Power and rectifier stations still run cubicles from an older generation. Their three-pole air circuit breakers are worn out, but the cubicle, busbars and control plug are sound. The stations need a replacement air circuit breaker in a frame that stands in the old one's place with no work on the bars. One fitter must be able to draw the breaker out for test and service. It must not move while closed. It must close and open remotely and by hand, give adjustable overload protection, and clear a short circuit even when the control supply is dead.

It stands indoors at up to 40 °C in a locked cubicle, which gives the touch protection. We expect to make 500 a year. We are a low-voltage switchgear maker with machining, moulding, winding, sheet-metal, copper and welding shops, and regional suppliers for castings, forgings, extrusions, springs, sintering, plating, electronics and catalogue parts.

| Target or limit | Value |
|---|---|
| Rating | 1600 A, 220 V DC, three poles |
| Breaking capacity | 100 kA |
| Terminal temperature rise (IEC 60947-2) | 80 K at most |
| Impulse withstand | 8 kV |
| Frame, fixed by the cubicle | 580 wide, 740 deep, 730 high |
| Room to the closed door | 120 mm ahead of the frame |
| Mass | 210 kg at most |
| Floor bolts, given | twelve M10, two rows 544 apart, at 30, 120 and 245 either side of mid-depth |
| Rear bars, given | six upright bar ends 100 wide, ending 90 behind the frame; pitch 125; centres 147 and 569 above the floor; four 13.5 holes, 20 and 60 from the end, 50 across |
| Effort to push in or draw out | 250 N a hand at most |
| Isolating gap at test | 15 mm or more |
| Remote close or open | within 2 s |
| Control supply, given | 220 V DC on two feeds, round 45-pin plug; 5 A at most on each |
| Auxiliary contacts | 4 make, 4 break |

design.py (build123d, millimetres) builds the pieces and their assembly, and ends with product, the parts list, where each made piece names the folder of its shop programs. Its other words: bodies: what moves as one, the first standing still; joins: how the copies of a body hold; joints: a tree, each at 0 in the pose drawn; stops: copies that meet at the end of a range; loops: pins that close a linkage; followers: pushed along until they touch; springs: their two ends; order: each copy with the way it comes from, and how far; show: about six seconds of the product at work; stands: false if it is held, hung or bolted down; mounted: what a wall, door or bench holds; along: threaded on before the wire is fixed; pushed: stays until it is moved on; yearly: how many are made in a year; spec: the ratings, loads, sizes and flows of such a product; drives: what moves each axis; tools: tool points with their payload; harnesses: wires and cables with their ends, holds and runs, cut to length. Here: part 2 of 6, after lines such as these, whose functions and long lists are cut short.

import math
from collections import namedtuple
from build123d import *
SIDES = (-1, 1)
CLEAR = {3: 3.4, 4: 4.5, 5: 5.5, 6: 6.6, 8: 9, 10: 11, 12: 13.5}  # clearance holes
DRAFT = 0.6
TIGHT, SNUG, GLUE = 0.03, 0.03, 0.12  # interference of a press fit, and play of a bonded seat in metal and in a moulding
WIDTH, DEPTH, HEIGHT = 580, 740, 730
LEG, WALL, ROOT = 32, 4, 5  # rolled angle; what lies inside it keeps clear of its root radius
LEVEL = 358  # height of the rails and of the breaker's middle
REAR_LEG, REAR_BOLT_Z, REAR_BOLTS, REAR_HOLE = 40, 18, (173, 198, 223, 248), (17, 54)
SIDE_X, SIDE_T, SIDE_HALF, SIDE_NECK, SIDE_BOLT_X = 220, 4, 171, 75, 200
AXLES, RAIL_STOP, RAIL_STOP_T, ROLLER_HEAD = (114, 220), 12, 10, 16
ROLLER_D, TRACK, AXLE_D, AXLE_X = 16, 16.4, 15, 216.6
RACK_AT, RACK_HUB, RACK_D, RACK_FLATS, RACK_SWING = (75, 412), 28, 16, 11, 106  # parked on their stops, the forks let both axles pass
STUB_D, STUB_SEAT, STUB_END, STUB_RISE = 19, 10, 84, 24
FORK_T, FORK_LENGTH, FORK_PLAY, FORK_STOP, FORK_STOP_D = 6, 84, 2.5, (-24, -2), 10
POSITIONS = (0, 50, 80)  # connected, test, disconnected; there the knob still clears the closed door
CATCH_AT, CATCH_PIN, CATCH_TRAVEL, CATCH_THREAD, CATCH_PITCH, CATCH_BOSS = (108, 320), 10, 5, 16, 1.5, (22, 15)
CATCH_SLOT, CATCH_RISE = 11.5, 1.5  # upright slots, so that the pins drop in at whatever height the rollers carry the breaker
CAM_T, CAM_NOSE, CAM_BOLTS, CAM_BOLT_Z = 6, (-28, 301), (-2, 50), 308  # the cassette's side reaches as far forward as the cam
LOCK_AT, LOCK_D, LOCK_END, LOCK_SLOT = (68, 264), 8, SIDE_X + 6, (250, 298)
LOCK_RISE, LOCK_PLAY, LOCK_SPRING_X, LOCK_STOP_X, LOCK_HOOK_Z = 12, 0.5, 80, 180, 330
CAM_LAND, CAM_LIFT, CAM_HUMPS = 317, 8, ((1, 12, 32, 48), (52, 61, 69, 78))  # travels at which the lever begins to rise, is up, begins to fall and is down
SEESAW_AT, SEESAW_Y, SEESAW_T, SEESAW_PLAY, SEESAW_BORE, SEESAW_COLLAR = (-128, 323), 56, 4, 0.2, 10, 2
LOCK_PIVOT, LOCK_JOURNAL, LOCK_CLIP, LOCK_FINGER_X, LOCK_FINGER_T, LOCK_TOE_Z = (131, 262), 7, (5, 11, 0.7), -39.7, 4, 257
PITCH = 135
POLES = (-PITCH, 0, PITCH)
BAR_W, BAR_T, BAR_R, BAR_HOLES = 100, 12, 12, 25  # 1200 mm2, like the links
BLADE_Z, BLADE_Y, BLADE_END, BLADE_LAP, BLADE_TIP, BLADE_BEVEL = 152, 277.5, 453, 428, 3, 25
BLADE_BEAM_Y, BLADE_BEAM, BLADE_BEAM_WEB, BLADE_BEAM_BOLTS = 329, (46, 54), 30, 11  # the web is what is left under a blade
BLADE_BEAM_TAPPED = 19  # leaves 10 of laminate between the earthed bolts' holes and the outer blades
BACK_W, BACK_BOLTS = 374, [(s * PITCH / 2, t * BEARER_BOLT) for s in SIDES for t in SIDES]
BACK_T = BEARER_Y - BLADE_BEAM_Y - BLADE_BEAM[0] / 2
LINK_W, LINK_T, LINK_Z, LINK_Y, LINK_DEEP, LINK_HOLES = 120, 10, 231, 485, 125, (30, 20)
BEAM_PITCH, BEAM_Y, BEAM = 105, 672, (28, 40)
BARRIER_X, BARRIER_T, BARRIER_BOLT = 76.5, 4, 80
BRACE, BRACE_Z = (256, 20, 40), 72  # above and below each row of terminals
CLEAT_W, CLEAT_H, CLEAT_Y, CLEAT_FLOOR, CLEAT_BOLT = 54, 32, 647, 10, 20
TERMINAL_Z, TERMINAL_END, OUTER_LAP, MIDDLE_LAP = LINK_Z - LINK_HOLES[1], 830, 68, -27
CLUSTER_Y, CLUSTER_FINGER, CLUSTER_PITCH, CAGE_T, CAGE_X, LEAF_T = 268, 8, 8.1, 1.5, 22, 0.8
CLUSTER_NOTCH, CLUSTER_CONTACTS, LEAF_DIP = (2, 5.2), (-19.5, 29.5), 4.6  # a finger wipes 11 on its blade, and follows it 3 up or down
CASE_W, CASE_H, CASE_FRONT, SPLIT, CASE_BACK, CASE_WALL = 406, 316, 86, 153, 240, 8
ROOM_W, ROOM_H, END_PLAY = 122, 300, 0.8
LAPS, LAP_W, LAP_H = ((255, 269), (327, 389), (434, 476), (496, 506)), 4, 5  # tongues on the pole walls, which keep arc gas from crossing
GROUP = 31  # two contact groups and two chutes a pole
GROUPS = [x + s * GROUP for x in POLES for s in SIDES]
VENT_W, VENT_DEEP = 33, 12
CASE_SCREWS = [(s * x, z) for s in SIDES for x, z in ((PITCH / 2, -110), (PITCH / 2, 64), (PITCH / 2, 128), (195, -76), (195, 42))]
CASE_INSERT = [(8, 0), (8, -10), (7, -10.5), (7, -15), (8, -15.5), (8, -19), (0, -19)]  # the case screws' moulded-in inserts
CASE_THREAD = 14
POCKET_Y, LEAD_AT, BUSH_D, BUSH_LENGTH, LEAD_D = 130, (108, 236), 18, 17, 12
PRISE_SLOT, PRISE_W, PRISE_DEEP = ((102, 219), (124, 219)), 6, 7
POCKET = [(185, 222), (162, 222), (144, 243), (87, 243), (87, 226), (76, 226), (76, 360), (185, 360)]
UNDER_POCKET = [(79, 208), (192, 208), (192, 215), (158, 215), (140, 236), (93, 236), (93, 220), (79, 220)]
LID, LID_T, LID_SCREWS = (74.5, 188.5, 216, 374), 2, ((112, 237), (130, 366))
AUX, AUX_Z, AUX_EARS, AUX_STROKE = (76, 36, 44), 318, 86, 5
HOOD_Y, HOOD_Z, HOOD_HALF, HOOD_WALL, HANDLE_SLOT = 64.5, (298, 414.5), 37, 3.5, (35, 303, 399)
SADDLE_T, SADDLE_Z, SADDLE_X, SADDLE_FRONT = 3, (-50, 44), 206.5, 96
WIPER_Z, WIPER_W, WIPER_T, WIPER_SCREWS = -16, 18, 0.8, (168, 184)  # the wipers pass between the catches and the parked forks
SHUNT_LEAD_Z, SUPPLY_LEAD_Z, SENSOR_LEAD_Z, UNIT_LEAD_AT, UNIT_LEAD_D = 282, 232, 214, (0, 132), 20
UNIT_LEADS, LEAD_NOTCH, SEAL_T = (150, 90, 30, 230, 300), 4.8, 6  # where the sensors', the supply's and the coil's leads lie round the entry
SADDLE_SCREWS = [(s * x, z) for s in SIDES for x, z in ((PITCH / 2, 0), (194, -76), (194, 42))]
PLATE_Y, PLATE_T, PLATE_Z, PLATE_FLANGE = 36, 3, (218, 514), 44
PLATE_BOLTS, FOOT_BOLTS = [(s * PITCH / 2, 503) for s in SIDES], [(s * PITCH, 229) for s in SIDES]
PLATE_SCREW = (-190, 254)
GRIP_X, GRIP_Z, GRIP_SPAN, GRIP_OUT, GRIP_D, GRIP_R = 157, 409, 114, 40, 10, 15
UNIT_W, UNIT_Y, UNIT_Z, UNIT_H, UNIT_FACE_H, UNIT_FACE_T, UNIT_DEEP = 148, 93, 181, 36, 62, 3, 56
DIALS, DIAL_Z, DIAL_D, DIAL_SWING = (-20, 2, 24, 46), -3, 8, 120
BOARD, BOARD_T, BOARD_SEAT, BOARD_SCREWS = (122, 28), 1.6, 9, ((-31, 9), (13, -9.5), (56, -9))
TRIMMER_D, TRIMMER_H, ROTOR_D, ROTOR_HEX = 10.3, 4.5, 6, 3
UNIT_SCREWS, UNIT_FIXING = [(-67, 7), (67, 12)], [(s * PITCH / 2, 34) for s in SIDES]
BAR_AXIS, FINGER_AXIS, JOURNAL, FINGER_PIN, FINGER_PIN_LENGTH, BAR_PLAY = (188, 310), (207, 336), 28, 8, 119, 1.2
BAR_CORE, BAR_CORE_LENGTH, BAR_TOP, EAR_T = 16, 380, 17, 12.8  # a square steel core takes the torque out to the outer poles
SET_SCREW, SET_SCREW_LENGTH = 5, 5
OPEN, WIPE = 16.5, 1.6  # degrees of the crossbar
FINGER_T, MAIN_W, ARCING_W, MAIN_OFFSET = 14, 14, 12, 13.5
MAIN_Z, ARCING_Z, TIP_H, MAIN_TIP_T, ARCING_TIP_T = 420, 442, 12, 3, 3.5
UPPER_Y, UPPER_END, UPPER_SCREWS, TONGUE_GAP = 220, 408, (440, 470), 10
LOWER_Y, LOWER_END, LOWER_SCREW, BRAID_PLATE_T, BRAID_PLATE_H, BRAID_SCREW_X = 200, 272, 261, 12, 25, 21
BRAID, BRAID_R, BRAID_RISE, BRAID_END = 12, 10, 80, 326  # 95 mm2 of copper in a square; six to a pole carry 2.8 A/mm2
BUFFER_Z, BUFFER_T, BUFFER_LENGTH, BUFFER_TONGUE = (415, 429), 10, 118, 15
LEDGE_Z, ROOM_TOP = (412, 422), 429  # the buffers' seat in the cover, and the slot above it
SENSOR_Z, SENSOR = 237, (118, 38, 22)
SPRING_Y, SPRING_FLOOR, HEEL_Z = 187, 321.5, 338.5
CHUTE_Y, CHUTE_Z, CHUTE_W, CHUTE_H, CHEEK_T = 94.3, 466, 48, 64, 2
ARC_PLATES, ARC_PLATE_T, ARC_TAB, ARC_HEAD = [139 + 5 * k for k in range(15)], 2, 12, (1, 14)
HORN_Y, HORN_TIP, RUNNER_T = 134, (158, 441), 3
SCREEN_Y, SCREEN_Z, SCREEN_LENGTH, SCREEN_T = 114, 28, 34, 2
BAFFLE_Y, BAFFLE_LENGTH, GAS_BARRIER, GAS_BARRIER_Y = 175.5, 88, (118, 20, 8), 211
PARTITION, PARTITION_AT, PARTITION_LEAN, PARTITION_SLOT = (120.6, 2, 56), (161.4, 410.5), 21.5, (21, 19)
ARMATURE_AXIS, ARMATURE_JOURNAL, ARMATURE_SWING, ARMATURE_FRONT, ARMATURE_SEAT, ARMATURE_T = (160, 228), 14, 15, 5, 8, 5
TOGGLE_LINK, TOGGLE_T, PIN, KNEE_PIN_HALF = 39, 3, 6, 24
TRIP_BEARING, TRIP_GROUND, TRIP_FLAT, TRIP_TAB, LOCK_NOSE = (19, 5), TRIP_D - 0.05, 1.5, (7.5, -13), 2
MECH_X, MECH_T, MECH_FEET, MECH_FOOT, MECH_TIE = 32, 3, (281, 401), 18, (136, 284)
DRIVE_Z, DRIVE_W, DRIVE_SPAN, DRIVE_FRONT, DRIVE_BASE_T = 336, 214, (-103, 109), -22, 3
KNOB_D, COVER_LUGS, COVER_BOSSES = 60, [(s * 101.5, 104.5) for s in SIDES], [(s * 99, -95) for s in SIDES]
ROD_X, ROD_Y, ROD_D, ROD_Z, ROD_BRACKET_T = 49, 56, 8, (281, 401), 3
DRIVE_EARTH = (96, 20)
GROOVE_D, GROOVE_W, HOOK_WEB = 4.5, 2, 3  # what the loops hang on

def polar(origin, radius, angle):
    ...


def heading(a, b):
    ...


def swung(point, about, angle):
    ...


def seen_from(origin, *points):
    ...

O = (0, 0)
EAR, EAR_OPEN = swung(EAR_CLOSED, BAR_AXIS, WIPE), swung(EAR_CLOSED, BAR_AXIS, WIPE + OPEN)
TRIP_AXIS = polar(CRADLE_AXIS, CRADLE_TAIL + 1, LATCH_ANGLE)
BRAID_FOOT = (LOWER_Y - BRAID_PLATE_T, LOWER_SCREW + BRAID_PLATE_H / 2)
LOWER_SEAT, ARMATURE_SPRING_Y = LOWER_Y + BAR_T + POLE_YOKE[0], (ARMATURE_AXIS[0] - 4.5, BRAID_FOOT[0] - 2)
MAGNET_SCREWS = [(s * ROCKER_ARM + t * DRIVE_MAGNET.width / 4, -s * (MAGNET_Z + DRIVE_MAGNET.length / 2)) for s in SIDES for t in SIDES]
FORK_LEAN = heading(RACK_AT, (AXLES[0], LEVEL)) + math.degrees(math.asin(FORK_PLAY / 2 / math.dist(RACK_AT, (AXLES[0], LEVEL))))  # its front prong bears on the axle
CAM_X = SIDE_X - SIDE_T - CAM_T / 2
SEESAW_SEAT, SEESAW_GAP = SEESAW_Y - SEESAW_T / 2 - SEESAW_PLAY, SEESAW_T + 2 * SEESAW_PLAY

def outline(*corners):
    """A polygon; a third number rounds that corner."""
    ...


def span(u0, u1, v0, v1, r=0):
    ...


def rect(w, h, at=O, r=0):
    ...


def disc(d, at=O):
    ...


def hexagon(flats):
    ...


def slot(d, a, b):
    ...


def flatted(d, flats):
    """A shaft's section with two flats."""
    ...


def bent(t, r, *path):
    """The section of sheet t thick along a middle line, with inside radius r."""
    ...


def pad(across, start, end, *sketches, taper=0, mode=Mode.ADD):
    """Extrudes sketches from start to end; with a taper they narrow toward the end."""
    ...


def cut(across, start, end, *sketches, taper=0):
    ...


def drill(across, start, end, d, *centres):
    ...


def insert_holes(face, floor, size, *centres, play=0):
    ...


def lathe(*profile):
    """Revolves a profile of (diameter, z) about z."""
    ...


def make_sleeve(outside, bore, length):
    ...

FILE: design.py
def make_racking_fork():
    gap, half, tail, flank = AXLE_D + FORK_PLAY, 17, FORK_STOP[0] - 4, FORK_STOP[1] - FORK_STOP_D / 2
    with BuildPart() as fork:  # its tail meets a screw's head where the fork is parked
        pad("z", -FORK_T / 2, FORK_T / 2, outline((-half, flank, 1), (tail, flank, 1), (tail, -half, 6), (FORK_LENGTH - 10, -half, 10), (FORK_LENGTH, -gap / 2 - 3),
                                                  (FORK_LENGTH, gap / 2 + 3), (FORK_LENGTH - 10, half, 10), (-half, half, 16)))
        cut("z", -FORK_T, FORK_T, slot(gap, (RACK_AT[1] - LEVEL - 1, 0), (FORK_LENGTH, 0)))
        cut("z", -FORK_T, FORK_T, flatted(RACK_D, RACK_FLATS).rotate(Axis.Z, -STUB_RISE - FORK_LEAN))
    return fork.part


def make_interlock_cam():
    gap = LOCK_D / 2 + 3 * LOCK_PLAY
    sole, roof, back = LOCK_AT[1] + LOCK_D / 2 + LOCK_PLAY, LOCK_AT[1] + LOCK_RISE + LOCK_D, LOCK_AT[0] - gap
    ahead, behind, crest = SEESAW_Y - SEESAW_T / 2, SEESAW_Y + SEESAW_T / 2, CAM_LAND + LOCK_PLAY + CAM_LIFT
    notches = [(LOCK_AT[0] - out + s * gap, z, r) for out in POSITIONS[:0:-1] for s, z, r in ((-1, sole, 1), (-1, roof, 2), (1, roof, 2), (1, sole, 1))]
    humps = [p for rise, up, fall, down in CAM_HUMPS for p in ((ahead - rise, CAM_LAND, 2), (ahead - up, crest, 3), (behind - fall, crest, 3), (behind - down, CAM_LAND, 2))]
    with BuildPart() as cam:  # the risen rod stands behind it or in one of its notches; its humps lift the interlock lever
        pad("x", -CAM_T / 2, CAM_T / 2, outline(*seen_from(LOCK_AT, (CAM_NOSE[0], CAM_LAND, 3), (CAM_NOSE[0], sole, 3), *notches, (back, sole, 1), (back, CAM_LAND, 1), *humps)))
        drill("x", -CAM_T, CAM_T, 6, *seen_from(LOCK_AT, *[(y, CAM_BOLT_Z) for y in CAM_BOLTS]))
    return cam.part


# ---------------------------------------------------------------- bars and their supports

def make_blade_beam():
    half = SIDE_X - SIDE_T
    with BuildPart() as beam:
        pad("x", -half, half, rect(*BLADE_BEAM, (0, (BLADE_BEAM[1] - BAR_T) / 2 - BLADE_BEAM_WEB)))
        cut("y", -BLADE_BEAM[0], BLADE_BEAM[0], *[span(x - BAR_W / 2 - 0.3, x + BAR_W / 2 + 0.3, -BAR_T / 2, BLADE_BEAM[1]) for x in POLES])
        drill("z", -BLADE_BEAM[1], 0, CLEAR[8], *[(x + s * BAR_HOLES, 0) for x in POLES for s in SIDES])
        for side in SIDES:
            drill("x", side * half, side * (half - BLADE_BEAM_TAPPED), 6, *[(s * BLADE_BEAM_BOLTS, 0) for s in SIDES])
    return beam.part


def make_cassette_back():
    with BuildPart() as back:  # takes the racking thrust from the beams; the blades lie on its edges
        pad("y", -BACK_T, 0, rect(BACK_W, 2 * BLADE_Z - BAR_T, r=4))
        drill("y", -BACK_T, 0, CLEAR[8], *BACK_BOLTS)
    return back.part


def make_blade():
    length, t, tip = BLADE_END - BLADE_Y, BAR_T / 2, BLADE_TIP / 2
    nose = (t - tip) / math.tan(math.radians(BLADE_BEVEL))
    with BuildPart() as blade:
        pad("x", -BAR_W / 2, BAR_W / 2, outline((0, -tip), (nose, -t), (length, -t), (length, t), (nose, t), (0, tip)))
        for y, size in ((BLADE_BEAM_Y, 8), (BLADE_LAP, 12)):
            drill("z", -t, t, CLEAR[size], *[(s * BAR_HOLES, y - BLADE_Y) for s in SIDES])
    return blade.part


def link_holes(z=0):
    return [(a * LINK_HOLES[0], z + b * LINK_HOLES[1]) for a in SIDES for b in SIDES]


def make_riser():
    middle = LINK_Z - BLADE_Z
    with BuildPart() as riser:
        pad("x", -BAR_W / 2, BAR_W / 2, bent(BAR_T, BAR_R, (BLADE_LAP - 25 - LINK_Y, -BAR_T), (-BAR_T / 2, -BAR_T), (-BAR_T / 2, middle + LINK_W / 2)))
        drill("z", -2 * BAR_T, 0, CLEAR[12], *[(s * BAR_HOLES, BLADE_LAP - LINK_Y) for s in SIDES])
        drill("y", -BAR_T, 0, CLEAR[12], *link_holes(middle))
    return riser.part


def make_loop_link(reach, lap):
    near, far = LINK_T / 2, LINK_DEEP - LINK_T / 2
    with BuildPart() as link:
        pad("z", -LINK_W / 2, LINK_W / 2, bent(LINK_T, BAR_R, (-BAR_W / 2, near), (reach, near), (reach, far), (-BAR_W / 2, far)))
        drill("y", 0, LINK_T, CLEAR[12], *link_holes())
        drill("y", LINK_DEEP - LINK_T, LINK_DEEP, CLEAR[12], *[(lap, 2 * k * LINK_HOLES[1]) for k in (-1, 0, 1)])  # three, so that it serves above and below
    return link.part


def make_outer_link():
    return make_loop_link(85, BEAM_PITCH + OUTER_LAP - PITCH)


def make_middle_link():
    return make_loop_link(67, MIDDLE_LAP)


def make_terminal(lap, joggle):
    foot, palm, end = LINK_Y + LINK_DEEP + BAR_T / 2 - BEAM_Y, (BEAM[0] + BAR_T) / 2, TERMINAL_END - BEAM_Y
    tail = [(palm, 38), (0, 71), (0, end)] if joggle else [(palm, end)]
    with BuildPart() as terminal:
        pad("z", -BAR_W / 2, BAR_W / 2, bent(BAR_T, BAR_R, (lap + math.copysign(23, lap), foot), (palm, foot), *tail))
        drill("y", foot - BAR_T, foot + BAR_T, CLEAR[12], *[(lap, s * LINK_HOLES[1]) for s in SIDES])
        drill("x", 0, palm + BAR_T, CLEAR[10], *[(0, s * BAR_HOLES) for s in SIDES])
        drill("x", -BAR_T, palm + BAR_T, CLEAR[12], *[(end - y, s * BAR_HOLES) for y in (20, 60) for s in SIDES])  # bar end 100
    return terminal.part


def make_outer_terminal():
    return make_terminal(OUTER_LAP, False)


def make_middle_terminal():
    return make_terminal(MIDDLE_LAP, True)


def make_terminal_beam():
    end = WALL + CLEAT_FLOOR
    with BuildPart() as beam:
        pad("z", end - LEVEL, HEIGHT - end - LEVEL, rect(*BEAM, r=4))
        drill("x", -BEAM[0], BEAM[0], CLEAR[10], *[(0, a * TERMINAL_Z + b * BAR_HOLES) for a in SIDES for b in SIDES])
        drill("x", -BEAM[0], BEAM[0], CLEAR[10], *[(0, s * BARRIER_BOLT) for s in SIDES])
        drill("y", -BEAM[1], BEAM[1], CLEAR[10], *[(0, a * TERMINAL_Z + b * BRACE_Z) for a in SIDES for b in SIDES])
    return beam.part


def make_beam_brace():
    with BuildPart() as brace:  # ties the three beams together against the side forces of a short circuit
        pad("y", 0, BRACE[1], rect(*BRACE[::2]))
        drill("y", 0, BRACE[1], CLEAR[10], *[(k * BEAM_PITCH, 0) for k in (-1, 0, 1)])
    return brace.part


def make_phase_barrier():
    half = LINK_Z + LINK_W / 2
    with BuildPart() as barrier:  # between the links, which pass within 13 of each other
        pad("x", 0, BARRIER_T, span(LINK_Y - BAR_T - BEAM_Y, BEAM[1] / 2, -half, half, 6))
        drill("x", 0, BARRIER_T, CLEAR[10], *[(0, s * BARRIER_BOLT) for s in SIDES])
    return barrier.part


def make_beam_cleat():
    front, back = CLEAT_Y - BEAM_Y, DEPTH - WALL - BEAM_Y
    with BuildPart() as cleat:
        pad("z", -CLEAT_H, 0, span(-CLEAT_W / 2, CLEAT_W / 2, front, back, 1))
        cut("z", -CLEAT_H, -CLEAT_FLOOR, rect(BEAM[0] + 0.2, BEAM[1] + 0.2, r=4.1))
        cut("z", -ROOT, 0, span(-CLEAT_W, CLEAT_W, back - ROOT, back))  # clears the tie's root
        drill("y", front, back, CLEAR[6], (CLEAT_BOLT, WALL - REAR_BOLT_Z))
    return cleat.part


def make_cluster_cage():
    t = CAGE_T
    with BuildPart() as cage:
        pad("z", -28, 28, bent(t, t, (-CAGE_X, -23), (-CAGE_X, 0), (CAGE_X, 0), (CAGE_X, -23)))
        cut("y", -23, t, *[rect(9, BAR_T + 0.2, (s * CAGE_X, 0)) for s in SIDES])  # the legs straddle the tongue
        cut("x", -GROUP, GROUP, *[outline((-23, s * 10), (-4, s * 28), (-23, s * 28)) for s in SIDES])
        cut("y", -t, t, *[rect(4 * CLUSTER_PITCH + 0.2, 14, (0, s * (BAR_T / 2 + 11))) for s in SIDES])
        drill("y", -t, t, CLEAR[5], O)
    return cage.part


def make_cluster_finger():
    front, back = ([(s * CLUSTER_NOTCH[0] / 2, CLUSTER_NOTCH[1]), (s * CLUSTER_NOTCH[0] / 2, 2), (y + s * 6.5, 2, 1), (y + s * 6.5, 13, 3)] for s, y in zip(SIDES, CLUSTER_CONTACTS))
    with BuildPart() as finger:  # bears on tongue and blade; its notch straddles the cage
        pad("x", -CLUSTER_FINGER / 2, CLUSTER_FINGER / 2, outline(*back, *front[::-1]), *[disc(11, (y, 5.5)) for y in CLUSTER_CONTACTS])
    return finger.part


def make_cluster_leaf_spring():
    half = [(1.6, LEAF_DIP), (6, 6.3), (19, 0.1), (23, 1.6)]
    with BuildPart() as leaf:  # its dip clicks under the cage's bar
        pad("x", -16, 16, bent(LEAF_T, 4 * LEAF_T, *[(-y, z) for y, z in half[::-1]], *half))
        cut("z", -1, 8, *[rect(1, 16, (k * CLUSTER_PITCH, s * 17)) for k in (-1, 0, 1) for s in SIDES])
    return leaf.part


# ---------------------------------------------------------------- breaker case

def pole_room(x, top):
    """A pole's compartment; the outer walls swell round the case screws."""
    room = span(x - ROOM_W / 2 - END_PLAY * (x < 0), x + ROOM_W / 2 + END_PLAY * (x > 0), -ROOM_H / 2, top, 2)
    for u, v in CASE_SCREWS:
        if abs(u) > PITCH and u * x > 0:
            room = room - rect(21, 15, (u + math.copysign(4, u), v), 5)
    return room.face()


def wall_laps(play):
    return [rect(LAP_W + play, top - bottom + play, (s * PITCH / 2, (bottom + top) / 2 - LEVEL), 1) for s in SIDES for bottom, top in LAPS]


def terminal_ways():
    with BuildPart() as ways:  # the terminals lie flush in the top and the bottom
        pad("y", CASE_BACK - SPLIT, UPPER_Y - 5 - SPLIT, *[rect(BAR_W + 13.5, 28, (x, CASE_H / 2 - 11)) for x in POLES], taper=3)
        pad("y", CASE_BACK - SPLIT, LOWER_Y - 0.3 - SPLIT, *[rect(BAR_W + 4, 2 * BAR_T + 3, (x, -CASE_H / 2)) for x in POLES], taper=3)
        cut("y", LOWER_Y - 1 - SPLIT, CASE_BACK - SPLIT, span(-CASE_W, CASE_W, BAR_T - 1.4 - CASE_H / 2, CASE_H / 2 - 22.5), taper=3)
    return ways.part


def partition_ribs():
    (_, t, length), floor = PARTITION, CASE_BACK - CASE_WALL - SPLIT
    with BuildPart() as ribs:  # the partition lies on their slanted ends, and stands on the lower pair
        for y, z in ((181, 360), (162, 401)):
            pad("y", floor, y - SPLIT, *[rect(9, 13, (s * ROOM_W / 2, z - LEVEL), 2) for s in SIDES], taper=DRAFT)
        cut("x", -PITCH, PITCH, Pos(*seen_from((SPLIT, LEVEL), PARTITION_AT)) * span(-20, t, -length, 0).rotate(Axis.Z, PARTITION_LEAN))
    return ribs.part


def make_case_insert(tapped=True):
    with BuildPart() as insert:  # blind, with a groove between its knurls
        lathe(O, *CASE_INSERT)
        if tapped:
            drill("z", -CASE_THREAD, 0, 6, O)
    return insert.part


def case_inserts(tapped=True):
    insert = make_case_insert(tapped)
    return [Pos(x, 0, z) * Rot(90, 0, 0) * insert for x, z in CASE_SCREWS]


def make_case_base(pockets=True):
    deep = CASE_BACK - SPLIT
    floor, half = deep - CASE_WALL, CASE_H / 2
    with BuildPart() as base:
        pad("y", 0, deep, rect(CASE_W, CASE_H, r=3), taper=DRAFT)
        cut("z", -half, half, *[outline((s * (CASE_W / 2 - 3), deep), (s * CASE_W / 2, deep), (s * CASE_W / 2, deep - 3)) for s in SIDES])
        cut("y", 0, floor, *[pole_room(x, ROOM_H / 2) for x in POLES], taper=DRAFT)
        pad("y", 0, -LAP_H, *wall_laps(0), taper=3)
        # seats of the lower conductors, ledges of the sensors and bearings of crossbar and armature bar
        pad("y", floor, LOWER_SEAT - SPLIT, *[rect(18, 25, (x, LOWER_SCREW - LEVEL), 4) for x in POLES], taper=DRAFT)
        pad("y", floor, floor - 16, *[rect(5, 4.8, (x + s * 58.5, SENSOR_Z - SENSOR[2] / 2 - 2.4 - LEVEL)) for x in POLES for s in SIDES], taper=DRAFT)
        for x in (-PITCH / 2, PITCH / 2):
            for (y, z), r in zip(seen_from((SPLIT, LEVEL), BAR_AXIS, ARMATURE_AXIS), (JOURNAL / 2, ARMATURE_JOURNAL / 2)):
                mouth = r + y * math.tan(math.radians(DRAFT))
                cut("x", x - 8, x + 8, outline((0, z - mouth), (y, z - r), (y, z + r), (0, z + mouth)), disc(2 * r, (y, z)))
        add(partition_ribs())
        add(terminal_ways(), mode=Mode.SUBTRACT)
        cut("y", deep, 50, *[rect(52, 6, (x, half)) for x in GROUPS], taper=DRAFT)
        drill("y", floor, deep, CLEAR[8], *[(x, z - LEVEL) for x in POLES for z in UPPER_SCREWS])
        cut("y", 0, 7, *[rect(16, 7, (s * PITCH / 2, SENSOR_LEAD_Z - LEVEL)) for s in SIDES], taper=DRAFT)  # for the sensors' cables
        insert_holes(LOWER_SEAT - SPLIT, floor + 1, 10, *[(x, LOWER_SCREW - LEVEL) for x in POLES])
        if pockets:
            add(case_inserts(tapped=False), mode=Mode.SUBTRACT)
        insert_holes(0, 16, 5, *[(s * PITCH / 2, z - LEVEL) for s in SIDES for z in MECH_FEET])
        insert_holes(deep, deep - 21, 6, *SADDLE_SCREWS)
        drill("y", deep, deep - 5, 6, *[(s * x, WIPER_Z) for s in SIDES for x in WIPER_SCREWS])
    return base.part


def gas_ways():
    with BuildPart() as ways:
        pad("y", 0, CASE_FRONT + 18 - SPLIT, *[rect(VENT_W - 2, 15, (x, CASE_H / 2 - VENT_DEEP - 2.5)) for x in GROUPS], taper=3)
    return ways.part


def lead_ways():
    with BuildPart() as ways:  # from the auxiliary switch to the shunt trip and the trip unit
        pad("y", CASE_FRONT - SPLIT, CASE_FRONT - SPLIT + 29, *[span(-POCKET[5][0] - 5, 3 - ROOM_W / 2, z - 4.5 - LEVEL, z + 4.5 - LEVEL) for z in (SHUNT_LEAD_Z, SUPPLY_LEAD_Z)], taper=3)
    return ways.part


def prise_slot():
    with BuildPart() as recess:  # for a screwdriver, to lift the cover off
        pad("x", CASE_W / 2 + 30, CASE_W / 2 - PRISE_DEEP, slot(PRISE_W + 0.6, *seen_from((SPLIT, LEVEL), *PRISE_SLOT)), taper=DRAFT)
    return recess.part


def handle_way():
    width, bottom, top = HANDLE_SLOT
    with BuildPart() as way:
        pad("y", HOOD_Y - SPLIT, CASE_FRONT + CASE_WALL - SPLIT, span(-width / 2, width / 2, bottom - LEVEL, top - LEVEL, 3), taper=3)
    return way.part


def unit_notch():
    with BuildPart() as notch:
        pad("y", 0, UNIT_LEAD_AT[1] - UNIT_LEAD_D / 2 - SPLIT, rect(UNIT_LEAD_D + 4, 26, (UNIT_LEAD_AT[0], -CASE_H / 2)), taper=3)
    return notch.part


def buffer_face(depth):
    """The lower and the upper edge of a buffer, so far in front of the open fingers."""
    return seen_from((SPLIT, LEVEL), *[swung((FINGER_AXIS[0] - FINGER_T / 2 - depth, z), BAR_AXIS, OPEN) for z in BUFFER_Z])


def buffer_ledges():
    (low, high), floor = (z - LEVEL for z in LEDGE_Z), CASE_FRONT + CASE_WALL - SPLIT
    root, seat = -floor * math.tan(math.radians(DRAFT)), buffer_face(BUFFER_T)[0]
    with BuildPart() as ledges:  # from wall to wall, with ends that lie square to the fingers' blow
        for x in POLES:
            pad("x", x - ROOM_W / 2 - 2, x + ROOM_W / 2 + 2, outline((floor, low - root), (0, low), (0, high), (floor, high + root)))
        pad("y", 0, BUFFER_T, *[span(x - ROOM_W / 2 + 1, x + ROOM_W / 2 - 1, low, high) for x in POLES], taper=DRAFT)
        cut("x", -CASE_W, CASE_W, Pos(seat) * span(0, BUFFER_T, -BUFFER_T, 2 * BUFFER_T).rotate(Axis.Z, OPEN))
    return ledges.part


def make_case_cover(drilled=True):
    front, half = CASE_FRONT - SPLIT, CASE_H / 2
    floor, chute = front + CASE_WALL, CHUTE_Z - LEVEL
    axis, = seen_from((SPLIT, LEVEL), BAR_AXIS)
    walls, ears = (-PITCH / 2, PITCH / 2), [(s * AUX_EARS / 2 - PITCH, AUX_Z - LEVEL) for s in SIDES]
    lid_screws = [(s * x, z - LEVEL) for s in SIDES for x, z in LID_SCREWS]
    hood = lambda inset: span(inset - HOOD_HALF, HOOD_HALF - inset, HOOD_Z[0] + inset - LEVEL, HOOD_Z[1] - inset - LEVEL, 6 - inset)
    with BuildPart() as cover:
        pad("y", 0, front, rect(CASE_W, CASE_H, r=3), taper=DRAFT)
        # compartments, chute pockets, bosses and bearing caps
        cut("y", 0, floor, *[pole_room(x, ROOM_TOP - LEVEL) for x in POLES], *[rect(CHUTE_W + 1.5, CHUTE_H + 1.5, (x, chute)) for x in GROUPS], taper=DRAFT)
        cut("y", 0, HORN_Y - SPLIT, *[rect(CHUTE_W + 2 * ARC_HEAD[0] + 1.5, ARC_HEAD[1] + 2, (x, chute)) for x in GROUPS], taper=DRAFT)
        pad("y", floor, POCKET_Y + CASE_WALL - SPLIT, *[span(s * (PITCH / 2 + 3), s * (CASE_W / 2 - 3), 3 - half, 8, 2) for s in SIDES], taper=DRAFT)
        cut("y", front, POCKET_Y - SPLIT, *[outline(*[(s * x, z - LEVEL, 4) for x, z in POCKET]) for s in SIDES], taper=DRAFT)  # accessory pockets
        cut("y", 0, front + 28, *[span(x - 4.5, x + 4.5, bottom - 2 - LEVEL, top + 2 - LEVEL, 3) for x in walls for bottom, top in LAPS[-2:]], taper=DRAFT)
        cut("y", 0, floor, *[disc(CLEAR[6] - 0.4, (x, z)) for x, z in CASE_SCREWS if z > chute], taper=DRAFT)
        cut("y", front + 28, floor, *[rect(7, 43, (x, chute - 11), 2) for x in walls], taper=DRAFT)
        cut("y", POCKET_Y + CASE_WALL - SPLIT, floor, *[outline(*[(s * x, z - LEVEL, 2.5) for x, z in UNDER_POCKET]) for s in SIDES], taper=DRAFT)
        pad("y", floor, front + 26, *[rect(22, 20, (x + math.copysign(1, x), z - LEVEL), 4) for x, z in FOOT_BOLTS], taper=DRAFT)
        pad("y", floor, floor + 7, span(-PITCH / 2, PITCH / 2, 4 - half, 31 - half), taper=DRAFT)
        pad("y", 0, axis[0] - 5, *[rect(12.6, JOURNAL + 0.2, (x, axis[1])) for x in walls], taper=DRAFT)
        drill("x", -PITCH, PITCH, JOURNAL, axis)
        cut("y", 0, -8, *[rect(16, MECH_FOOT + 2, (x - math.copysign(2.5, x), z - LEVEL)) for x in walls for z in MECH_FEET], taper=DRAFT)
        cut("y", 0, -LAP_H - 0.5, *wall_laps(0.5), taper=3)
        add(buffer_ledges())
        pad("y", floor, floor + 7, *[disc(11, at) for at in lid_screws], taper=3)
        # six gas slots, with a notch between each pair and a shallow field over each pole wall
        cut("y", front, 0, *[rect(VENT_W, 2 * VENT_DEEP, (x, half)) for x in GROUPS], *[rect(23, 5, (x, half)) for x in walls], taper=DRAFT)
        add(gas_ways(), mode=Mode.SUBTRACT)
        cut("y", front, front + 44, *[rect(16, 28, (x, half)) for x in POLES], taper=DRAFT)
        cut("y", 0, front + 49, *[rect(12, 7, (x, half - 11), 2) for x in POLES], taper=DRAFT)
        cut("y", front, UNIT_Y - SPLIT, rect(UNIT_W + 1, 51, (0, -half)), taper=DRAFT)
        pad("y", front, HOOD_Y - SPLIT, hood(0), taper=1)  # over the main springs
        cut("y", floor, HOOD_Y + HOOD_WALL - SPLIT, hood(HOOD_WALL), taper=1)
        cut("y", front, floor, rect(LOCK_FINGER_T + 1.6, CAM_LIFT + 12, (LOCK_FINGER_X, LOCK_TOE_Z - 3 - LEVEL)))
        add([lead_ways(), prise_slot(), handle_way(), unit_notch()], mode=Mode.SUBTRACT)
        drill("y", front, 0, CLEAR[6], (-PITCH, AUX_Z - LEVEL))
        pad("y", POCKET_Y + CASE_WALL - SPLIT, POCKET_Y + 14 - SPLIT, *[disc(13, at) for at in ears], taper=3)
        insert_holes(POCKET_Y - SPLIT, POCKET_Y - SPLIT + 9, 4, *ears)
        insert_holes(front, front + 10, 4, *lid_screws)
        insert_holes(front, front + 22, 8, *seen_from((0, LEVEL), *PLATE_BOLTS, *FOOT_BOLTS))
        insert_holes(UNIT_Y - SPLIT, front + 19, 4, *seen_from((0, LEVEL - UNIT_Z), *UNIT_FIXING))
        if drilled:
            drill("y", front, 0, CLEAR[6], *CASE_SCREWS)
            drill("x", -CASE_W / 2, 3 - POCKET[0][0], BUSH_D, *seen_from((SPLIT, LEVEL), LEAD_AT))
    return cover.part


def make_pocket_lid():
    datum = LID_SCREWS[0]
    (left, bottom), (right, top) = seen_from(datum, LID[::2], LID[1::2])
    with BuildPart() as lid:  # keeps fingers off the terminals in an accessory pocket
        pad("y", -LID_T / 2, LID_T / 2, span(left, right, bottom, top, 4))
        drill("y", -LID_T, LID_T, CLEAR[4], *seen_from(datum, *LID_SCREWS))
        drill("y", -LID_T, LID_T, 17, *seen_from(datum, FOOT_BOLTS[1]))
    return lid.part


def make_opening_buffer():
    (low, high), (seat, _) = buffer_face(0), buffer_face(BUFFER_T)
    under, over, taper = LEDGE_Z[1] - LEVEL, ROOM_TOP - LEVEL, BUFFER_TONGUE * math.tan(math.radians(DRAFT))
    nook = polar(seat, (under - seat[1]) / math.cos(math.radians(OPEN)), 90 + OPEN)
    with BuildPart() as buffer:  # 70 Shore A; catches all six fingers of a pole as they fly open; its tongue is bonded in the slot over the ledge with RTV silicone
        pad("x", -BUFFER_LENGTH / 2, BUFFER_LENGTH / 2, outline(seat, low, high, (0, over), (-BUFFER_TONGUE, over - taper, 2), (-BUFFER_TONGUE, under + taper, 2), nook))
    return buffer.part


def make_auxiliary_switch():
    w, deep, h = AUX
    with BuildPart() as switch:
        pad("y", -deep, 0, rect(w, h, r=1.5))
        pad("y", -3, 0, rect(AUX_EARS + 10, 14, r=3))
        drill("y", -AUX_STROKE - 10, 0, 6.1, O)
        drill("y", -3, 0, CLEAR[4], *[(s * AUX_EARS / 2, 0) for s in SIDES])
    return switch.part


def make_saddle():
    x, t = SADDLE_X - SADDLE_T / 2, SADDLE_T
    front, ((ear_x, low), (_, high)) = SADDLE_FRONT - CASE_BACK, SADDLE_SCREWS[-2:]
    ear = [(ear_x - 45, SADDLE_Z[0]), (ear_x - 8, low - 9, 6), (x - 1.5 * t, low - 9, 6), (x - 1.5 * t, high + 9, 6), (ear_x - 8, high + 9, 6), (ear_x - 20, SADDLE_Z[1])]
    with BuildPart() as saddle:  # bolted to the case's walls, close to the bends, where the racking thrust comes in
        pad("z", *SADDLE_Z, bent(t, t, (-x, front), (-x, t / 2), (x, t / 2), (x, front)))
        pad("y", 0, t, *[outline(*[(s * p[0], *p[1:]) for p in ear]) for s in SIDES])
        drill("y", 0, t, CLEAR[6], *SADDLE_SCREWS)
        drill("y", 0, t, 4, *[(s * x, WIPER_Z) for s in SIDES for x in WIPER_SCREWS])
        drill("x", -SADDLE_X, SADDLE_X, 12, *[(y - CASE_BACK, 0) for y in AXLES])
        cut("x", -SADDLE_X, SADDLE_X, *[slot(CATCH_SLOT, *[(CATCH_AT[0] + out - CASE_BACK, CATCH_AT[1] + s * CATCH_RISE - LEVEL) for s in SIDES]) for out in POSITIONS])
    return saddle.part


def make_earth_wiper():
    t, x = WIPER_T, WIPER_SCREWS[0]
    with BuildPart() as wiper:  # rubs on the cassette's side over the whole travel
        pad("z", -WIPER_W / 2, WIPER_W / 2, bent(t, 2, (-8, t / 2), (30, t / 2), (SIDE_X - SIDE_T - x - t / 2, 42), (SIDE_X - SIDE_T - x - t / 2, 50), (42, 58)))
        drill("y", 0, t, CLEAR[4], *[(u - x, 0) for u in WIPER_SCREWS])
    return wiper.part


def make_axle_boss():
    length = AXLE_X - SADDLE_X
    with BuildPart() as boss:
        lathe((8, -SADDLE_T), (11.9, -SADDLE_T), (11.9, 0), (AXLE_D, 0), (AXLE_D, length - 0.5), (AXLE_D - 1, length), (8, length))
    return boss.part


def make_roller():
    with BuildPart() as roller:
        lathe((10.1, 0), (ROLLER_D, 0), (ROLLER_D, 6.6), (24, 6.6), (24, 9.6), (10.1, 9.6))
    return roller.part


def make_front_plate():
    t, x, datum = PLATE_T, (CASE_W - PLATE_T) / 2, (0, LEVEL)
    lock, seat, sill = LOCK_AT[0] - PLATE_Y, SEESAW_SEAT - PLATE_Y, CAM_LAND + LOCK_PLAY - LEVEL
    with BuildPart() as plate:
        pad("z", PLATE_Z[0] - LEVEL, PLATE_Z[1] - LEVEL, bent(t, t, (-x, PLATE_FLANGE), (-x, t / 2), (x, t / 2), (x, PLATE_FLANGE)))
        cut("y", 0, t, span(-66, 66, ROD_Z[0] - 18 - LEVEL, ROD_Z[1] + 18 - LEVEL, 4), span(-26, 26, PLATE_Z[0] + 17 - LEVEL, 0, 4))  # window behind the operator
        drill("y", 0, t, CLEAR[8], *seen_from(datum, *PLATE_BOLTS, *FOOT_BOLTS))
        drill("y", 0, t, CLEAR[5], *seen_from(datum, *[(a * GRIP_X, GRIP_Z + b * GRIP_SPAN / 2) for a in SIDES for b in SIDES]))
        drill("y", 0, t, 10, *seen_from((0, LEVEL - DRIVE_Z), *COVER_BOSSES, DRIVE_EARTH, *MAGNET_SCREWS[::3]))
        drill("y", 0, t, 4, *seen_from((0, LEVEL - DRIVE_Z), *COVER_LUGS))
        drill("y", 0, t, 4, *seen_from(datum, PLATE_SCREW))
        cut("x", -CASE_W, CASE_W, slot(LOCK_D + 0.3, *[(lock, z - LEVEL) for z in LOCK_SLOT]), disc(9, (lock, 132)), disc(6, (lock, 114)))
        cut("x", -CASE_W, 0, span(seat, seat + SEESAW_GAP, sill, sill + CAM_LIFT + 11))  # guides the interlock lever
    return plate.part


def make_pull_handle():
    with BuildPart() as grip:
        with BuildLine(Plane.YZ):
            FilletPolyline((0, -GRIP_SPAN / 2), (-GRIP_OUT, -GRIP_SPAN / 2), (-GRIP_OUT, GRIP_SPAN / 2), (0, GRIP_SPAN / 2), radius=GRIP_R)
        with BuildSketch(Plane.XZ):
            with Locations((0, -GRIP_SPAN / 2)):
                Circle(GRIP_D / 2)
        sweep()
        drill("y", -12, 0, 5, *[(0, s * GRIP_SPAN / 2) for s in SIDES])
    return grip.part


def groove(d, root, z, width):
    """The corners of a groove in a turned profile."""
    return (d, z), (root, z), (root, z + width), (d, z + width)


def make_interlock_rod():
    half = [(LOCK_D, LOCK_END - 0.5), (LOCK_D - 1, LOCK_END), (0, LOCK_END)]
    with BuildPart() as rod:
        lathe(*[(d, -z) for d, z in half[::-1]], *half)
    return rod.part


def make_interlock_stud():
    hook = LOCK_AT[0] - PLATE_Y - PLATE_T
    with BuildPart() as stud:
        lathe((0, 0), (11, 0), (11, 2), (8, 3.5), (8, hook - 8), (PIN, hook - 6), *groove(PIN, GROOVE_D, hook - GROOVE_W / 2, GROOVE_W), (PIN, hook + 3.5), (PIN - 1, hook + 4), (0, hook + 4))
    return stud.part

def make_interlock_lever():
    (tip, under), (foot, sole) = seen_from(SEESAW_AT, (-CAM_X - 1.5, CAM_LAND + LOCK_PLAY), (LOCK_FINGER_X, LOCK_TOE_Z))
    with BuildPart() as lever:  # a see-saw: as the cam lifts its heavier end, its foot treads on the interlock finger
        pad("y", -SEESAW_T / 2, SEESAW_T / 2, outline((tip, -under, 3), (tip, under, 1), (-67, under, 2), (-65, -29, 4), (-30, -29, 8), (-5, -10, 10), (64, sole, 10),
                                                      (foot + 13, sole, 2), (foot + 13, sole + 9, 4), (70, sole + 9, 8), (4, 12, 10), (-67, 12, 4), (-67, -under, 2)))
        drill("y", -SEESAW_T, SEESAW_T, SEESAW_BORE, O)
    return lever.part


def make_interlock_boss():
    return make_sleeve(14, 5, SEESAW_SEAT - PLATE_Y - PLATE_T)


def make_interlock_bush():
    d, top = SEESAW_BORE - 0.1, SEESAW_GAP + SEESAW_COLLAR
    with BuildPart() as bush:  # screwed down on the boss; the lever turns on it
        lathe((5.2, 0), (d - 0.6, 0), (d, 0.3), (d, SEESAW_GAP), (SEESAW_BORE + 5, SEESAW_GAP), (SEESAW_BORE + 5, top), (5.2, top))
    return bush.part


def make_interlock_finger():
    (tread, toe), (y, z) = seen_from(LOCK_PIVOT, (SEESAW_Y, LOCK_TOE_Z), (TRIP_AXIS[0] + TRIP_TAB[0] + LOCK_NOSE + 0.3, TRIP_AXIS[1] + TRIP_TAB[1]))
    t, r = LOCK_FINGER_T, LOCK_NOSE
    with BuildPart() as finger:  # a bell crank: the lever treads on its toe, and its nose pushes the sprung trip lever's tab forward
        pad("x", -t / 2, t / 2, outline((tread - 7, toe - 6, 2), (12, toe - 4, 8), (12, z - 8, 8), (y + r, z + r, r), (y - r, z + r, r), (y - r, z - r, r), (y - r + 1, z - 10, 8),
                                        (-3, 6, 4), (tread + 20, toe, 8), (tread - 7, toe, 2)))
        drill("x", -t, t, LOCK_JOURNAL, O)
    return finger.part


def make_interlock_pivot(upset=True):
    d, (root, _, t) = LOCK_JOURNAL - 0.1, LOCK_CLIP
    collar = MECH_X + MECH_T + LOCK_FINGER_X + LOCK_FINGER_T / 2
    clip = collar - LOCK_FINGER_T - 0.35 - t
    with BuildPart() as pivot:
        lathe((0, clip - 1.5), (d - 0.6, clip - 1.5), (d, clip - 1.2), *groove(d, root, clip, t + 0.05), (d, collar), (11, collar), (11, 0), *rivet_end(0, upset))
    return pivot.part


# ---------------------------------------------------------------- trip unit

def make_trip_unit_face():
    t = UNIT_FACE_T
    with BuildPart() as face:
        pad("y", -t, 0, span(-UNIT_W / 2, UNIT_W / 2, -UNIT_H / 2, UNIT_FACE_H - UNIT_H / 2, 2))
        cut("y", -t, 0.6 - t, span(-62, 56, -15, 26, 1), span(59, 71, -8, 8, 1))
        fillet(face.edges().filter_by_position(Axis.Y, 0.59 - t, 0.61 - t), 0.5)
        drill("y", -t, 0, DIAL_D + 0.3, *[(x, DIAL_Z) for x in DIALS])
        cut("y", -t, 0.9 - t, *[slot(0.6, *[polar((x, DIAL_Z), r, 90 + k * DIAL_SWING / 3) for r in (5.5, 7.5)]) for x in DIALS for k in range(-3, 4)])  # ticks
        pad("y", 0, BOARD_SEAT, *[disc(6, at) for at in BOARD_SCREWS], taper=DRAFT)
        fillet(face.edges().filter_by(GeomType.CIRCLE).filter_by_position(Axis.Y, -0.01, 0.01).filter_by(lambda e: e.radius < DIAL_D / 2), 0.6)
        pad("y", 0, BOARD_SEAT, rect(1.5, BOARD[1] - 4, (1.5 - BOARD[0] / 2, 0), 0.5), taper=DRAFT)  # bears the push of the plugs
        cut("y", BOARD_SEAT, -0.8, *[disc(2.4, at) for at in BOARD_SCREWS], taper=DRAFT)
        drill("y", -t, 0, CLEAR[3], *UNIT_SCREWS)
        drill("y", -t, 0, CLEAR[4], *UNIT_FIXING)
    return face.part


def make_trip_unit_housing(drilled=True):
    def corners(inset, leg):
        x, y = UNIT_W / 2 - inset, UNIT_DEEP - inset
        return [outline((s * x, y - leg), (s * x, y), (s * (x - leg), y)) for s in SIDES]

    with BuildPart() as housing:
        pad("y", 0, UNIT_DEEP, rect(UNIT_W, UNIT_H, r=2), taper=1)
        cut("y", 0, UNIT_DEEP - 2.5, rect(UNIT_W - 5, UNIT_H - 5, r=1.5), taper=1)
        pad("y", UNIT_DEEP - 2, 0, *[rect(9.6, 8, (x + math.copysign(0.8, x), z), 2) for x, z in UNIT_SCREWS], taper=DRAFT)
        pad("z", 2 - UNIT_H / 2, UNIT_H / 2 - 2, *corners(2, 17.5))
        cut("z", -UNIT_H, UNIT_H, *corners(0, 18))
        drill("y", 0, 8, 2.3, *UNIT_SCREWS)
        if drilled:
            drill("z", 0, UNIT_H, UNIT_LEAD_D, *seen_from((0, UNIT_Y), UNIT_LEAD_AT))
    return housing.part


def make_lead_seal():
    with BuildPart() as seal:  # stops the entry round the leads, so that no arc gas reaches the board
        pad("z", -SEAL_T, 0, disc(UNIT_LEAD_D - GLUE))
        cut("z", -SEAL_T, 0, *[slot(LEAD_NOTCH, polar(O, (UNIT_LEAD_D - LEAD_NOTCH) / 2, way), polar(O, UNIT_LEAD_D, way)) for way in UNIT_LEADS])
    return seal.part


def make_trip_board():
    with BuildPart() as board:
        pad("z", 0, BOARD_T, rect(*BOARD, r=1))
        drill("z", 0, BOARD_T, 3.2, *BOARD_SCREWS)
    return board.part


def make_trimmer():
    return make_sleeve(TRIMMER_D, ROTOR_D + 0.1, TRIMMER_H)


def make_trimmer_rotor():
    with BuildPart() as rotor:
        pad("z", 0.3, TRIMMER_H, disc(ROTOR_D))
        cut("z", 0.3, TRIMMER_H, hexagon(ROTOR_HEX))
    return rotor.part


def make_setting_dial():
    foot = TRIMMER_H - BOARD_SEAT
    with BuildPart() as dial:
        lathe((0, foot), (3.8, foot), (4, -2.8, 0.4), (10.5, -2.8), (10.5, -0.4), (DIAL_D, -0.4, 0.4), (DIAL_D - 0.1, UNIT_FACE_T, 0.5), (0, UNIT_FACE_T))
        pad("z", foot - 3, foot, hexagon(ROTOR_HEX + 2 * TIGHT))
        cut("z", UNIT_FACE_T, -1.4, rect(1.4, 5.6, (0, 0.3)), taper=1)  # deep, so that it cores the dial out
    return dial.part


# ---------------------------------------------------------------- contacts and chutes

def tongue_holes(end):
    drill("y", end, end - 12, 5, *[(s * GROUP, 0) for s in SIDES])


def make_upper_conductor():
    top, end = LEVEL + BLADE_Z, CLUSTER_Y - UPPER_Y
    with BuildPart() as bar:
        pad("x", -BAR_W / 2 - 5, BAR_W / 2 + 5, bent(BAR_T, BAR_R, (BAR_T / 2, UPPER_END - top), (BAR_T / 2, 0), (end, 0)))
        cut("y", 0, end, span(-TONGUE_GAP / 2, TONGUE_GAP / 2, -BAR_T / 2 - BAR_R, BAR_T))
        drill("y", 0, BAR_T, CLEAR[8], *[(0, z - top) for z in UPPER_SCREWS])
        tongue_holes(end)
    return bar.part


def make_lower_conductor():
    bottom, end = LEVEL - BLADE_Z, CLUSTER_Y - LOWER_Y
    with BuildPart() as bar:
        pad("x", -BAR_W / 2, BAR_W / 2, bent(BAR_T, BAR_R, (BAR_T / 2, LOWER_END - bottom), (BAR_T / 2, 0), (end, 0)))
        drill("y", 0, BAR_T, CLEAR[10], (0, LOWER_SCREW - bottom))
        drill("y", 0, BAR_T, 8, *[(s * BRAID_SCREW_X, LOWER_SCREW - bottom) for s in SIDES])
        tongue_holes(end)
    return bar.part


def make_braid_plate():
    with BuildPart() as plate:
        pad("y", -BRAID_PLATE_T, 0, rect(BAR_W + 4, BRAID_PLATE_H))
        drill("y", -BRAID_PLATE_T, 0, CLEAR[10], O)
        drill("y", -BRAID_PLATE_T, 0, CLEAR[8], *[(s * BRAID_SCREW_X, 0) for s in SIDES])
    return plate.part


def make_braid(keep):
    """One end of a braid, as it lies with the contacts open: the lower is welded to the braid plate, the upper to a finger's tail."""
    end, = seen_from(BRAID_FOOT, swung((FINGER_AXIS[0] + (FINGER_T + BRAID) / 2, BRAID_END), BAR_AXIS, OPEN))
    heel = (BRAID_PLATE_T + (BRAID_R + BRAID / 2) * math.tan(math.radians(BRAID_RISE / 2)), BRAID / 2)
    rise = math.dist(heel, end) * math.sin(math.radians(90 + OPEN - heading(heel, end))) / math.sin(math.radians(90 + OPEN - BRAID_RISE))
    with BuildPart() as braid:  # nearly taut when open, so that its bow stays clear of the base when closed
        pad("x", -BRAID / 2, BRAID / 2, bent(BRAID, BRAID_R, (0, BRAID / 2), heel, polar(heel, rise, BRAID_RISE), end))
        split(bisect_by=Plane.XY.offset(BAR_AXIS[1] - 1 - BRAID_FOOT[1]), keep=keep)
    return braid.part


def make_current_sensor():
    with BuildPart() as sensor:
        Box(*SENSOR)
        fillet(sensor.edges().filter_by(Axis.Z), 2)
        cut("z", -SENSOR[2], SENSOR[2], rect(BAR_W + 0.5, BAR_T + 0.5))  # CT window for bar 100x12
    return sensor.part


def make_tip(width, t):
    with BuildPart() as tip:
        pad("y", 0, t, rect(width, TIP_H, r=0.5))
    return tip.part


def make_arc_runner():
    with BuildPart() as runner:  # leads the arc's foot from the fixed tip up to the plates
        pad("y", -RUNNER_T, 0, outline((-ARCING_W / 2, 0), (ARCING_W / 2, 0), (20, 16, 4), (20, 42, 4), (-20, 42, 4), (-20, 16, 4)))
    return runner.part


def make_contact_finger(width, tip_z, lead, milled=True):
    half, top, heel = FINGER_T / 2, tip_z + TIP_H / 2 + 3 - FINGER_AXIS[1], HEEL_Z - FINGER_AXIS[1]
    seat = top - TIP_H - 5
    blade = [(*swung(p[:2], O, -lead), p[2]) for p in ((half, seat - 5, 6), (half + 1.5, seat, 6), (half + 1.5, top, 2), (-half, top, 6))]
    hump = (-half, BUFFER_Z[1] - FINGER_AXIS[1], 20)  # so that all fingers meet the buffer together
    rim = outline((-half, -26, 2), (half, -26, 2), *([(half, 0), *blade, hump] if lead else blade), (-half, heel + 11, 6.5), (-28, heel + 7, 4), (-28, heel, 2), (-half, heel, 6.5))
    with BuildPart() as finger:  # the spring lifts the heel until the tail meets the crossbar
        for s in SIDES:
            pad("x", 0, s * width / 2, rim, taper=3)
        if milled:
            cut("x", -width, width, span(half, FINGER_T, seat - 10, top + 1).rotate(Axis.Z, -lead))
            drill("x", -width, width, FINGER_PIN + 0.1, O)
    return finger.part


def make_crossbar_core():
    with BuildPart() as core:  # bright square bar
        pad("x", -BAR_CORE_LENGTH / 2, BAR_CORE_LENGTH / 2, rect(BAR_CORE, BAR_CORE, r=1))
    return core.part


def make_crossbar(drilled=True, cored=True):
    pin, ear = seen_from(BAR_AXIS, FINGER_AXIS, EAR)
    r, half, back, top, flat = JOURNAL / 2, ROOM_W / 2 - BAR_PLAY, pin[0] + 9, pin[1] + 9, BAR_CORE / 2
    inner, outer = (GROUP + s * (MAIN_OFFSET + MAIN_W / 2 + 0.1) for s in SIDES)
    beams = [span(x - half, x + half, -r, pin[0] - FINGER_T / 2) for x in POLES]
    cheeks = [span(x + a, x + b, -r, back) for x in POLES for a, b in ((-half, -outer), (-inner, inner), (outer, half))]
    with BuildPart() as bar:  # parts at the height of its axis
        pad("z", 0, top, *cheeks, taper=DRAFT)
        cut("x", -CASE_W, CASE_W, outline((-r, BAR_TOP + 1), (ear[0] - 9, top), (-r, top)), outline((back, top - 5), (back, top), (back - 5, top)))
        pad("z", 0, ear[1] + 10, span(-EAR_T / 2, EAR_T / 2, -r, back - 5), taper=DRAFT)
        cut("x", -inner, inner, outline((back - 5, top + 3), (ear[0] + 7, ear[1] + 8.5, 7), (ear[0] - 6, ear[1] + 8.5, 7), (-r, BAR_TOP + 1), (-r, ear[1] + 12), (back - 5, ear[1] + 12)))
        pad("z", 0, BAR_TOP, *beams, taper=DRAFT)
        pad("z", 0, -r - 1, *beams, *cheeks, taper=DRAFT)
        cut("x", -CASE_W, CASE_W, outline((r, -r - 1), (back, -r - 1), (back, -2)))
        for s in SIDES:
            pad("x", s * (half - 3), s * (PITCH - half + 3), disc(JOURNAL - 0.3))
        cut("z", -r - 1, BAR_TOP, *[rect(7, 10, (x, flat + 9), 3) for x in POLES], taper=1)
        cut("z", top, flat + 4, *[rect(7, 17, (s * PITCH, 1), 3) for s in SIDES], taper=1)
        cut("z", -r - 1, -flat, *[disc(7, (x, 0)) for x in POLES], taper=3)  # left by the pins that carry the core in the mould
        if cored:
            add(make_crossbar_core(), mode=Mode.SUBTRACT)
        cut("z", BAR_TOP, SPRING_FLOOR - BAR_AXIS[1], *[disc(11.3, (x + k * MAIN_OFFSET, SPRING_Y - BAR_AXIS[0])) for x in GROUPS for k in (-1, 0, 1)], taper=DRAFT)
        if drilled:
            drill("x", -CASE_W / 2, CASE_W / 2, FINGER_PIN + 0.1, pin)  # the pins slide in, and a set screw keeps each
            drill("y", pin[0], back, SET_SCREW, *[(x, pin[1]) for x in POLES])
            drill("x", -EAR_T, EAR_T, PIN + 0.1, ear)
    return bar.part


def make_arc_plate(upset=True):
    half, outside, (head, spread) = CHUTE_W / 2 - CHEEK_T, CHUTE_W / 2, ARC_HEAD
    reach, width = ARC_HEAD if upset else (round(head * spread / ARC_TAB, 1), ARC_TAB)
    tabs = [span(s * a, s * b, -w / 2, w / 2) for s in SIDES for a, b, w in ((half, outside, ARC_TAB), (outside, outside + reach, width))]
    with BuildPart() as plate:  # its tabs are staked outside the cheeks
        pad("y", -ARC_PLATE_T / 2, ARC_PLATE_T / 2, outline((-half, -27), (-13, -27), (-6, -10), (0, 12, 1.5), (6, -10), (13, -27), (half, -27), (half, 22), (-half, 22)), *tabs)
    return plate.part


def make_arc_horn():
    t, half, ((tip, z),) = ARC_PLATE_T, CHUTE_W / 2 - CHEEK_T, seen_from((HORN_Y, CHUTE_Z), HORN_TIP)
    with BuildPart() as horn:  # takes the arc's foot from the open finger, and stretches the arc under all the plates
        pad("y", -t / 2, t / 2, outline((-half, -10), (-5, z + 4 * t), (5, z + 4 * t), (half, -10), (half, 22), (-half, 22)), rect(CHUTE_W, ARC_TAB))
        pad("x", -5, 5, bent(t, t, O, (0, z), (tip, z)))
    return horn.part


def make_chute_cheek():
    with BuildPart() as cheek:
        pad("x", -CHEEK_T / 2, CHEEK_T / 2, span(0, UPPER_Y - CHUTE_Y, -CHUTE_H / 2, CHUTE_H / 2, 2))
        cut("x", -CHEEK_T, CHEEK_T, *[rect(ARC_PLATE_T + 0.2, ARC_TAB + 0.2, (y - CHUTE_Y, 0)) for y in (HORN_Y, *ARC_PLATES)],
            *[rect(ARC_TAB + 0.2, SCREEN_T + 0.2, (y - CHUTE_Y, SCREEN_Z)) for y in (SCREEN_Y, BAFFLE_Y - BAFFLE_LENGTH / 4, BAFFLE_Y + BAFFLE_LENGTH / 4)])
    return cheek.part


def make_vent_screen():
    with BuildPart() as screen:
        pad("z", -SCREEN_T / 2, SCREEN_T / 2, rect(CHUTE_W - 2 * CHEEK_T, SCREEN_LENGTH), rect(CHUTE_W, ARC_TAB))
        cut("z", -SCREEN_T, SCREEN_T, *[slot(3, (-13, 7 * k), (13, 7 * k)) for k in (-1.5, -0.5, 0.5, 1.5)])
    return screen.part


def make_chute_baffle():
    gaps = [(a + b) / 2 - BAFFLE_Y for a, b in zip((HORN_Y, *ARC_PLATES), ARC_PLATES)]
    with BuildPart() as baffle:  # its slots lie left and right in turn, so that the part arcs can't join above the plates
        pad("z", -SCREEN_T / 2, SCREEN_T / 2, rect(CHUTE_W - 2 * CHEEK_T, BAFFLE_LENGTH), *[rect(CHUTE_W, ARC_TAB, (0, s * BAFFLE_LENGTH / 4)) for s in SIDES])
        cut("z", -SCREEN_T, SCREEN_T, *[slot(3, (SIDES[k % 2] * 4, y), (SIDES[k % 2] * 18, y)) for k, y in enumerate(gaps)])
    return baffle.part
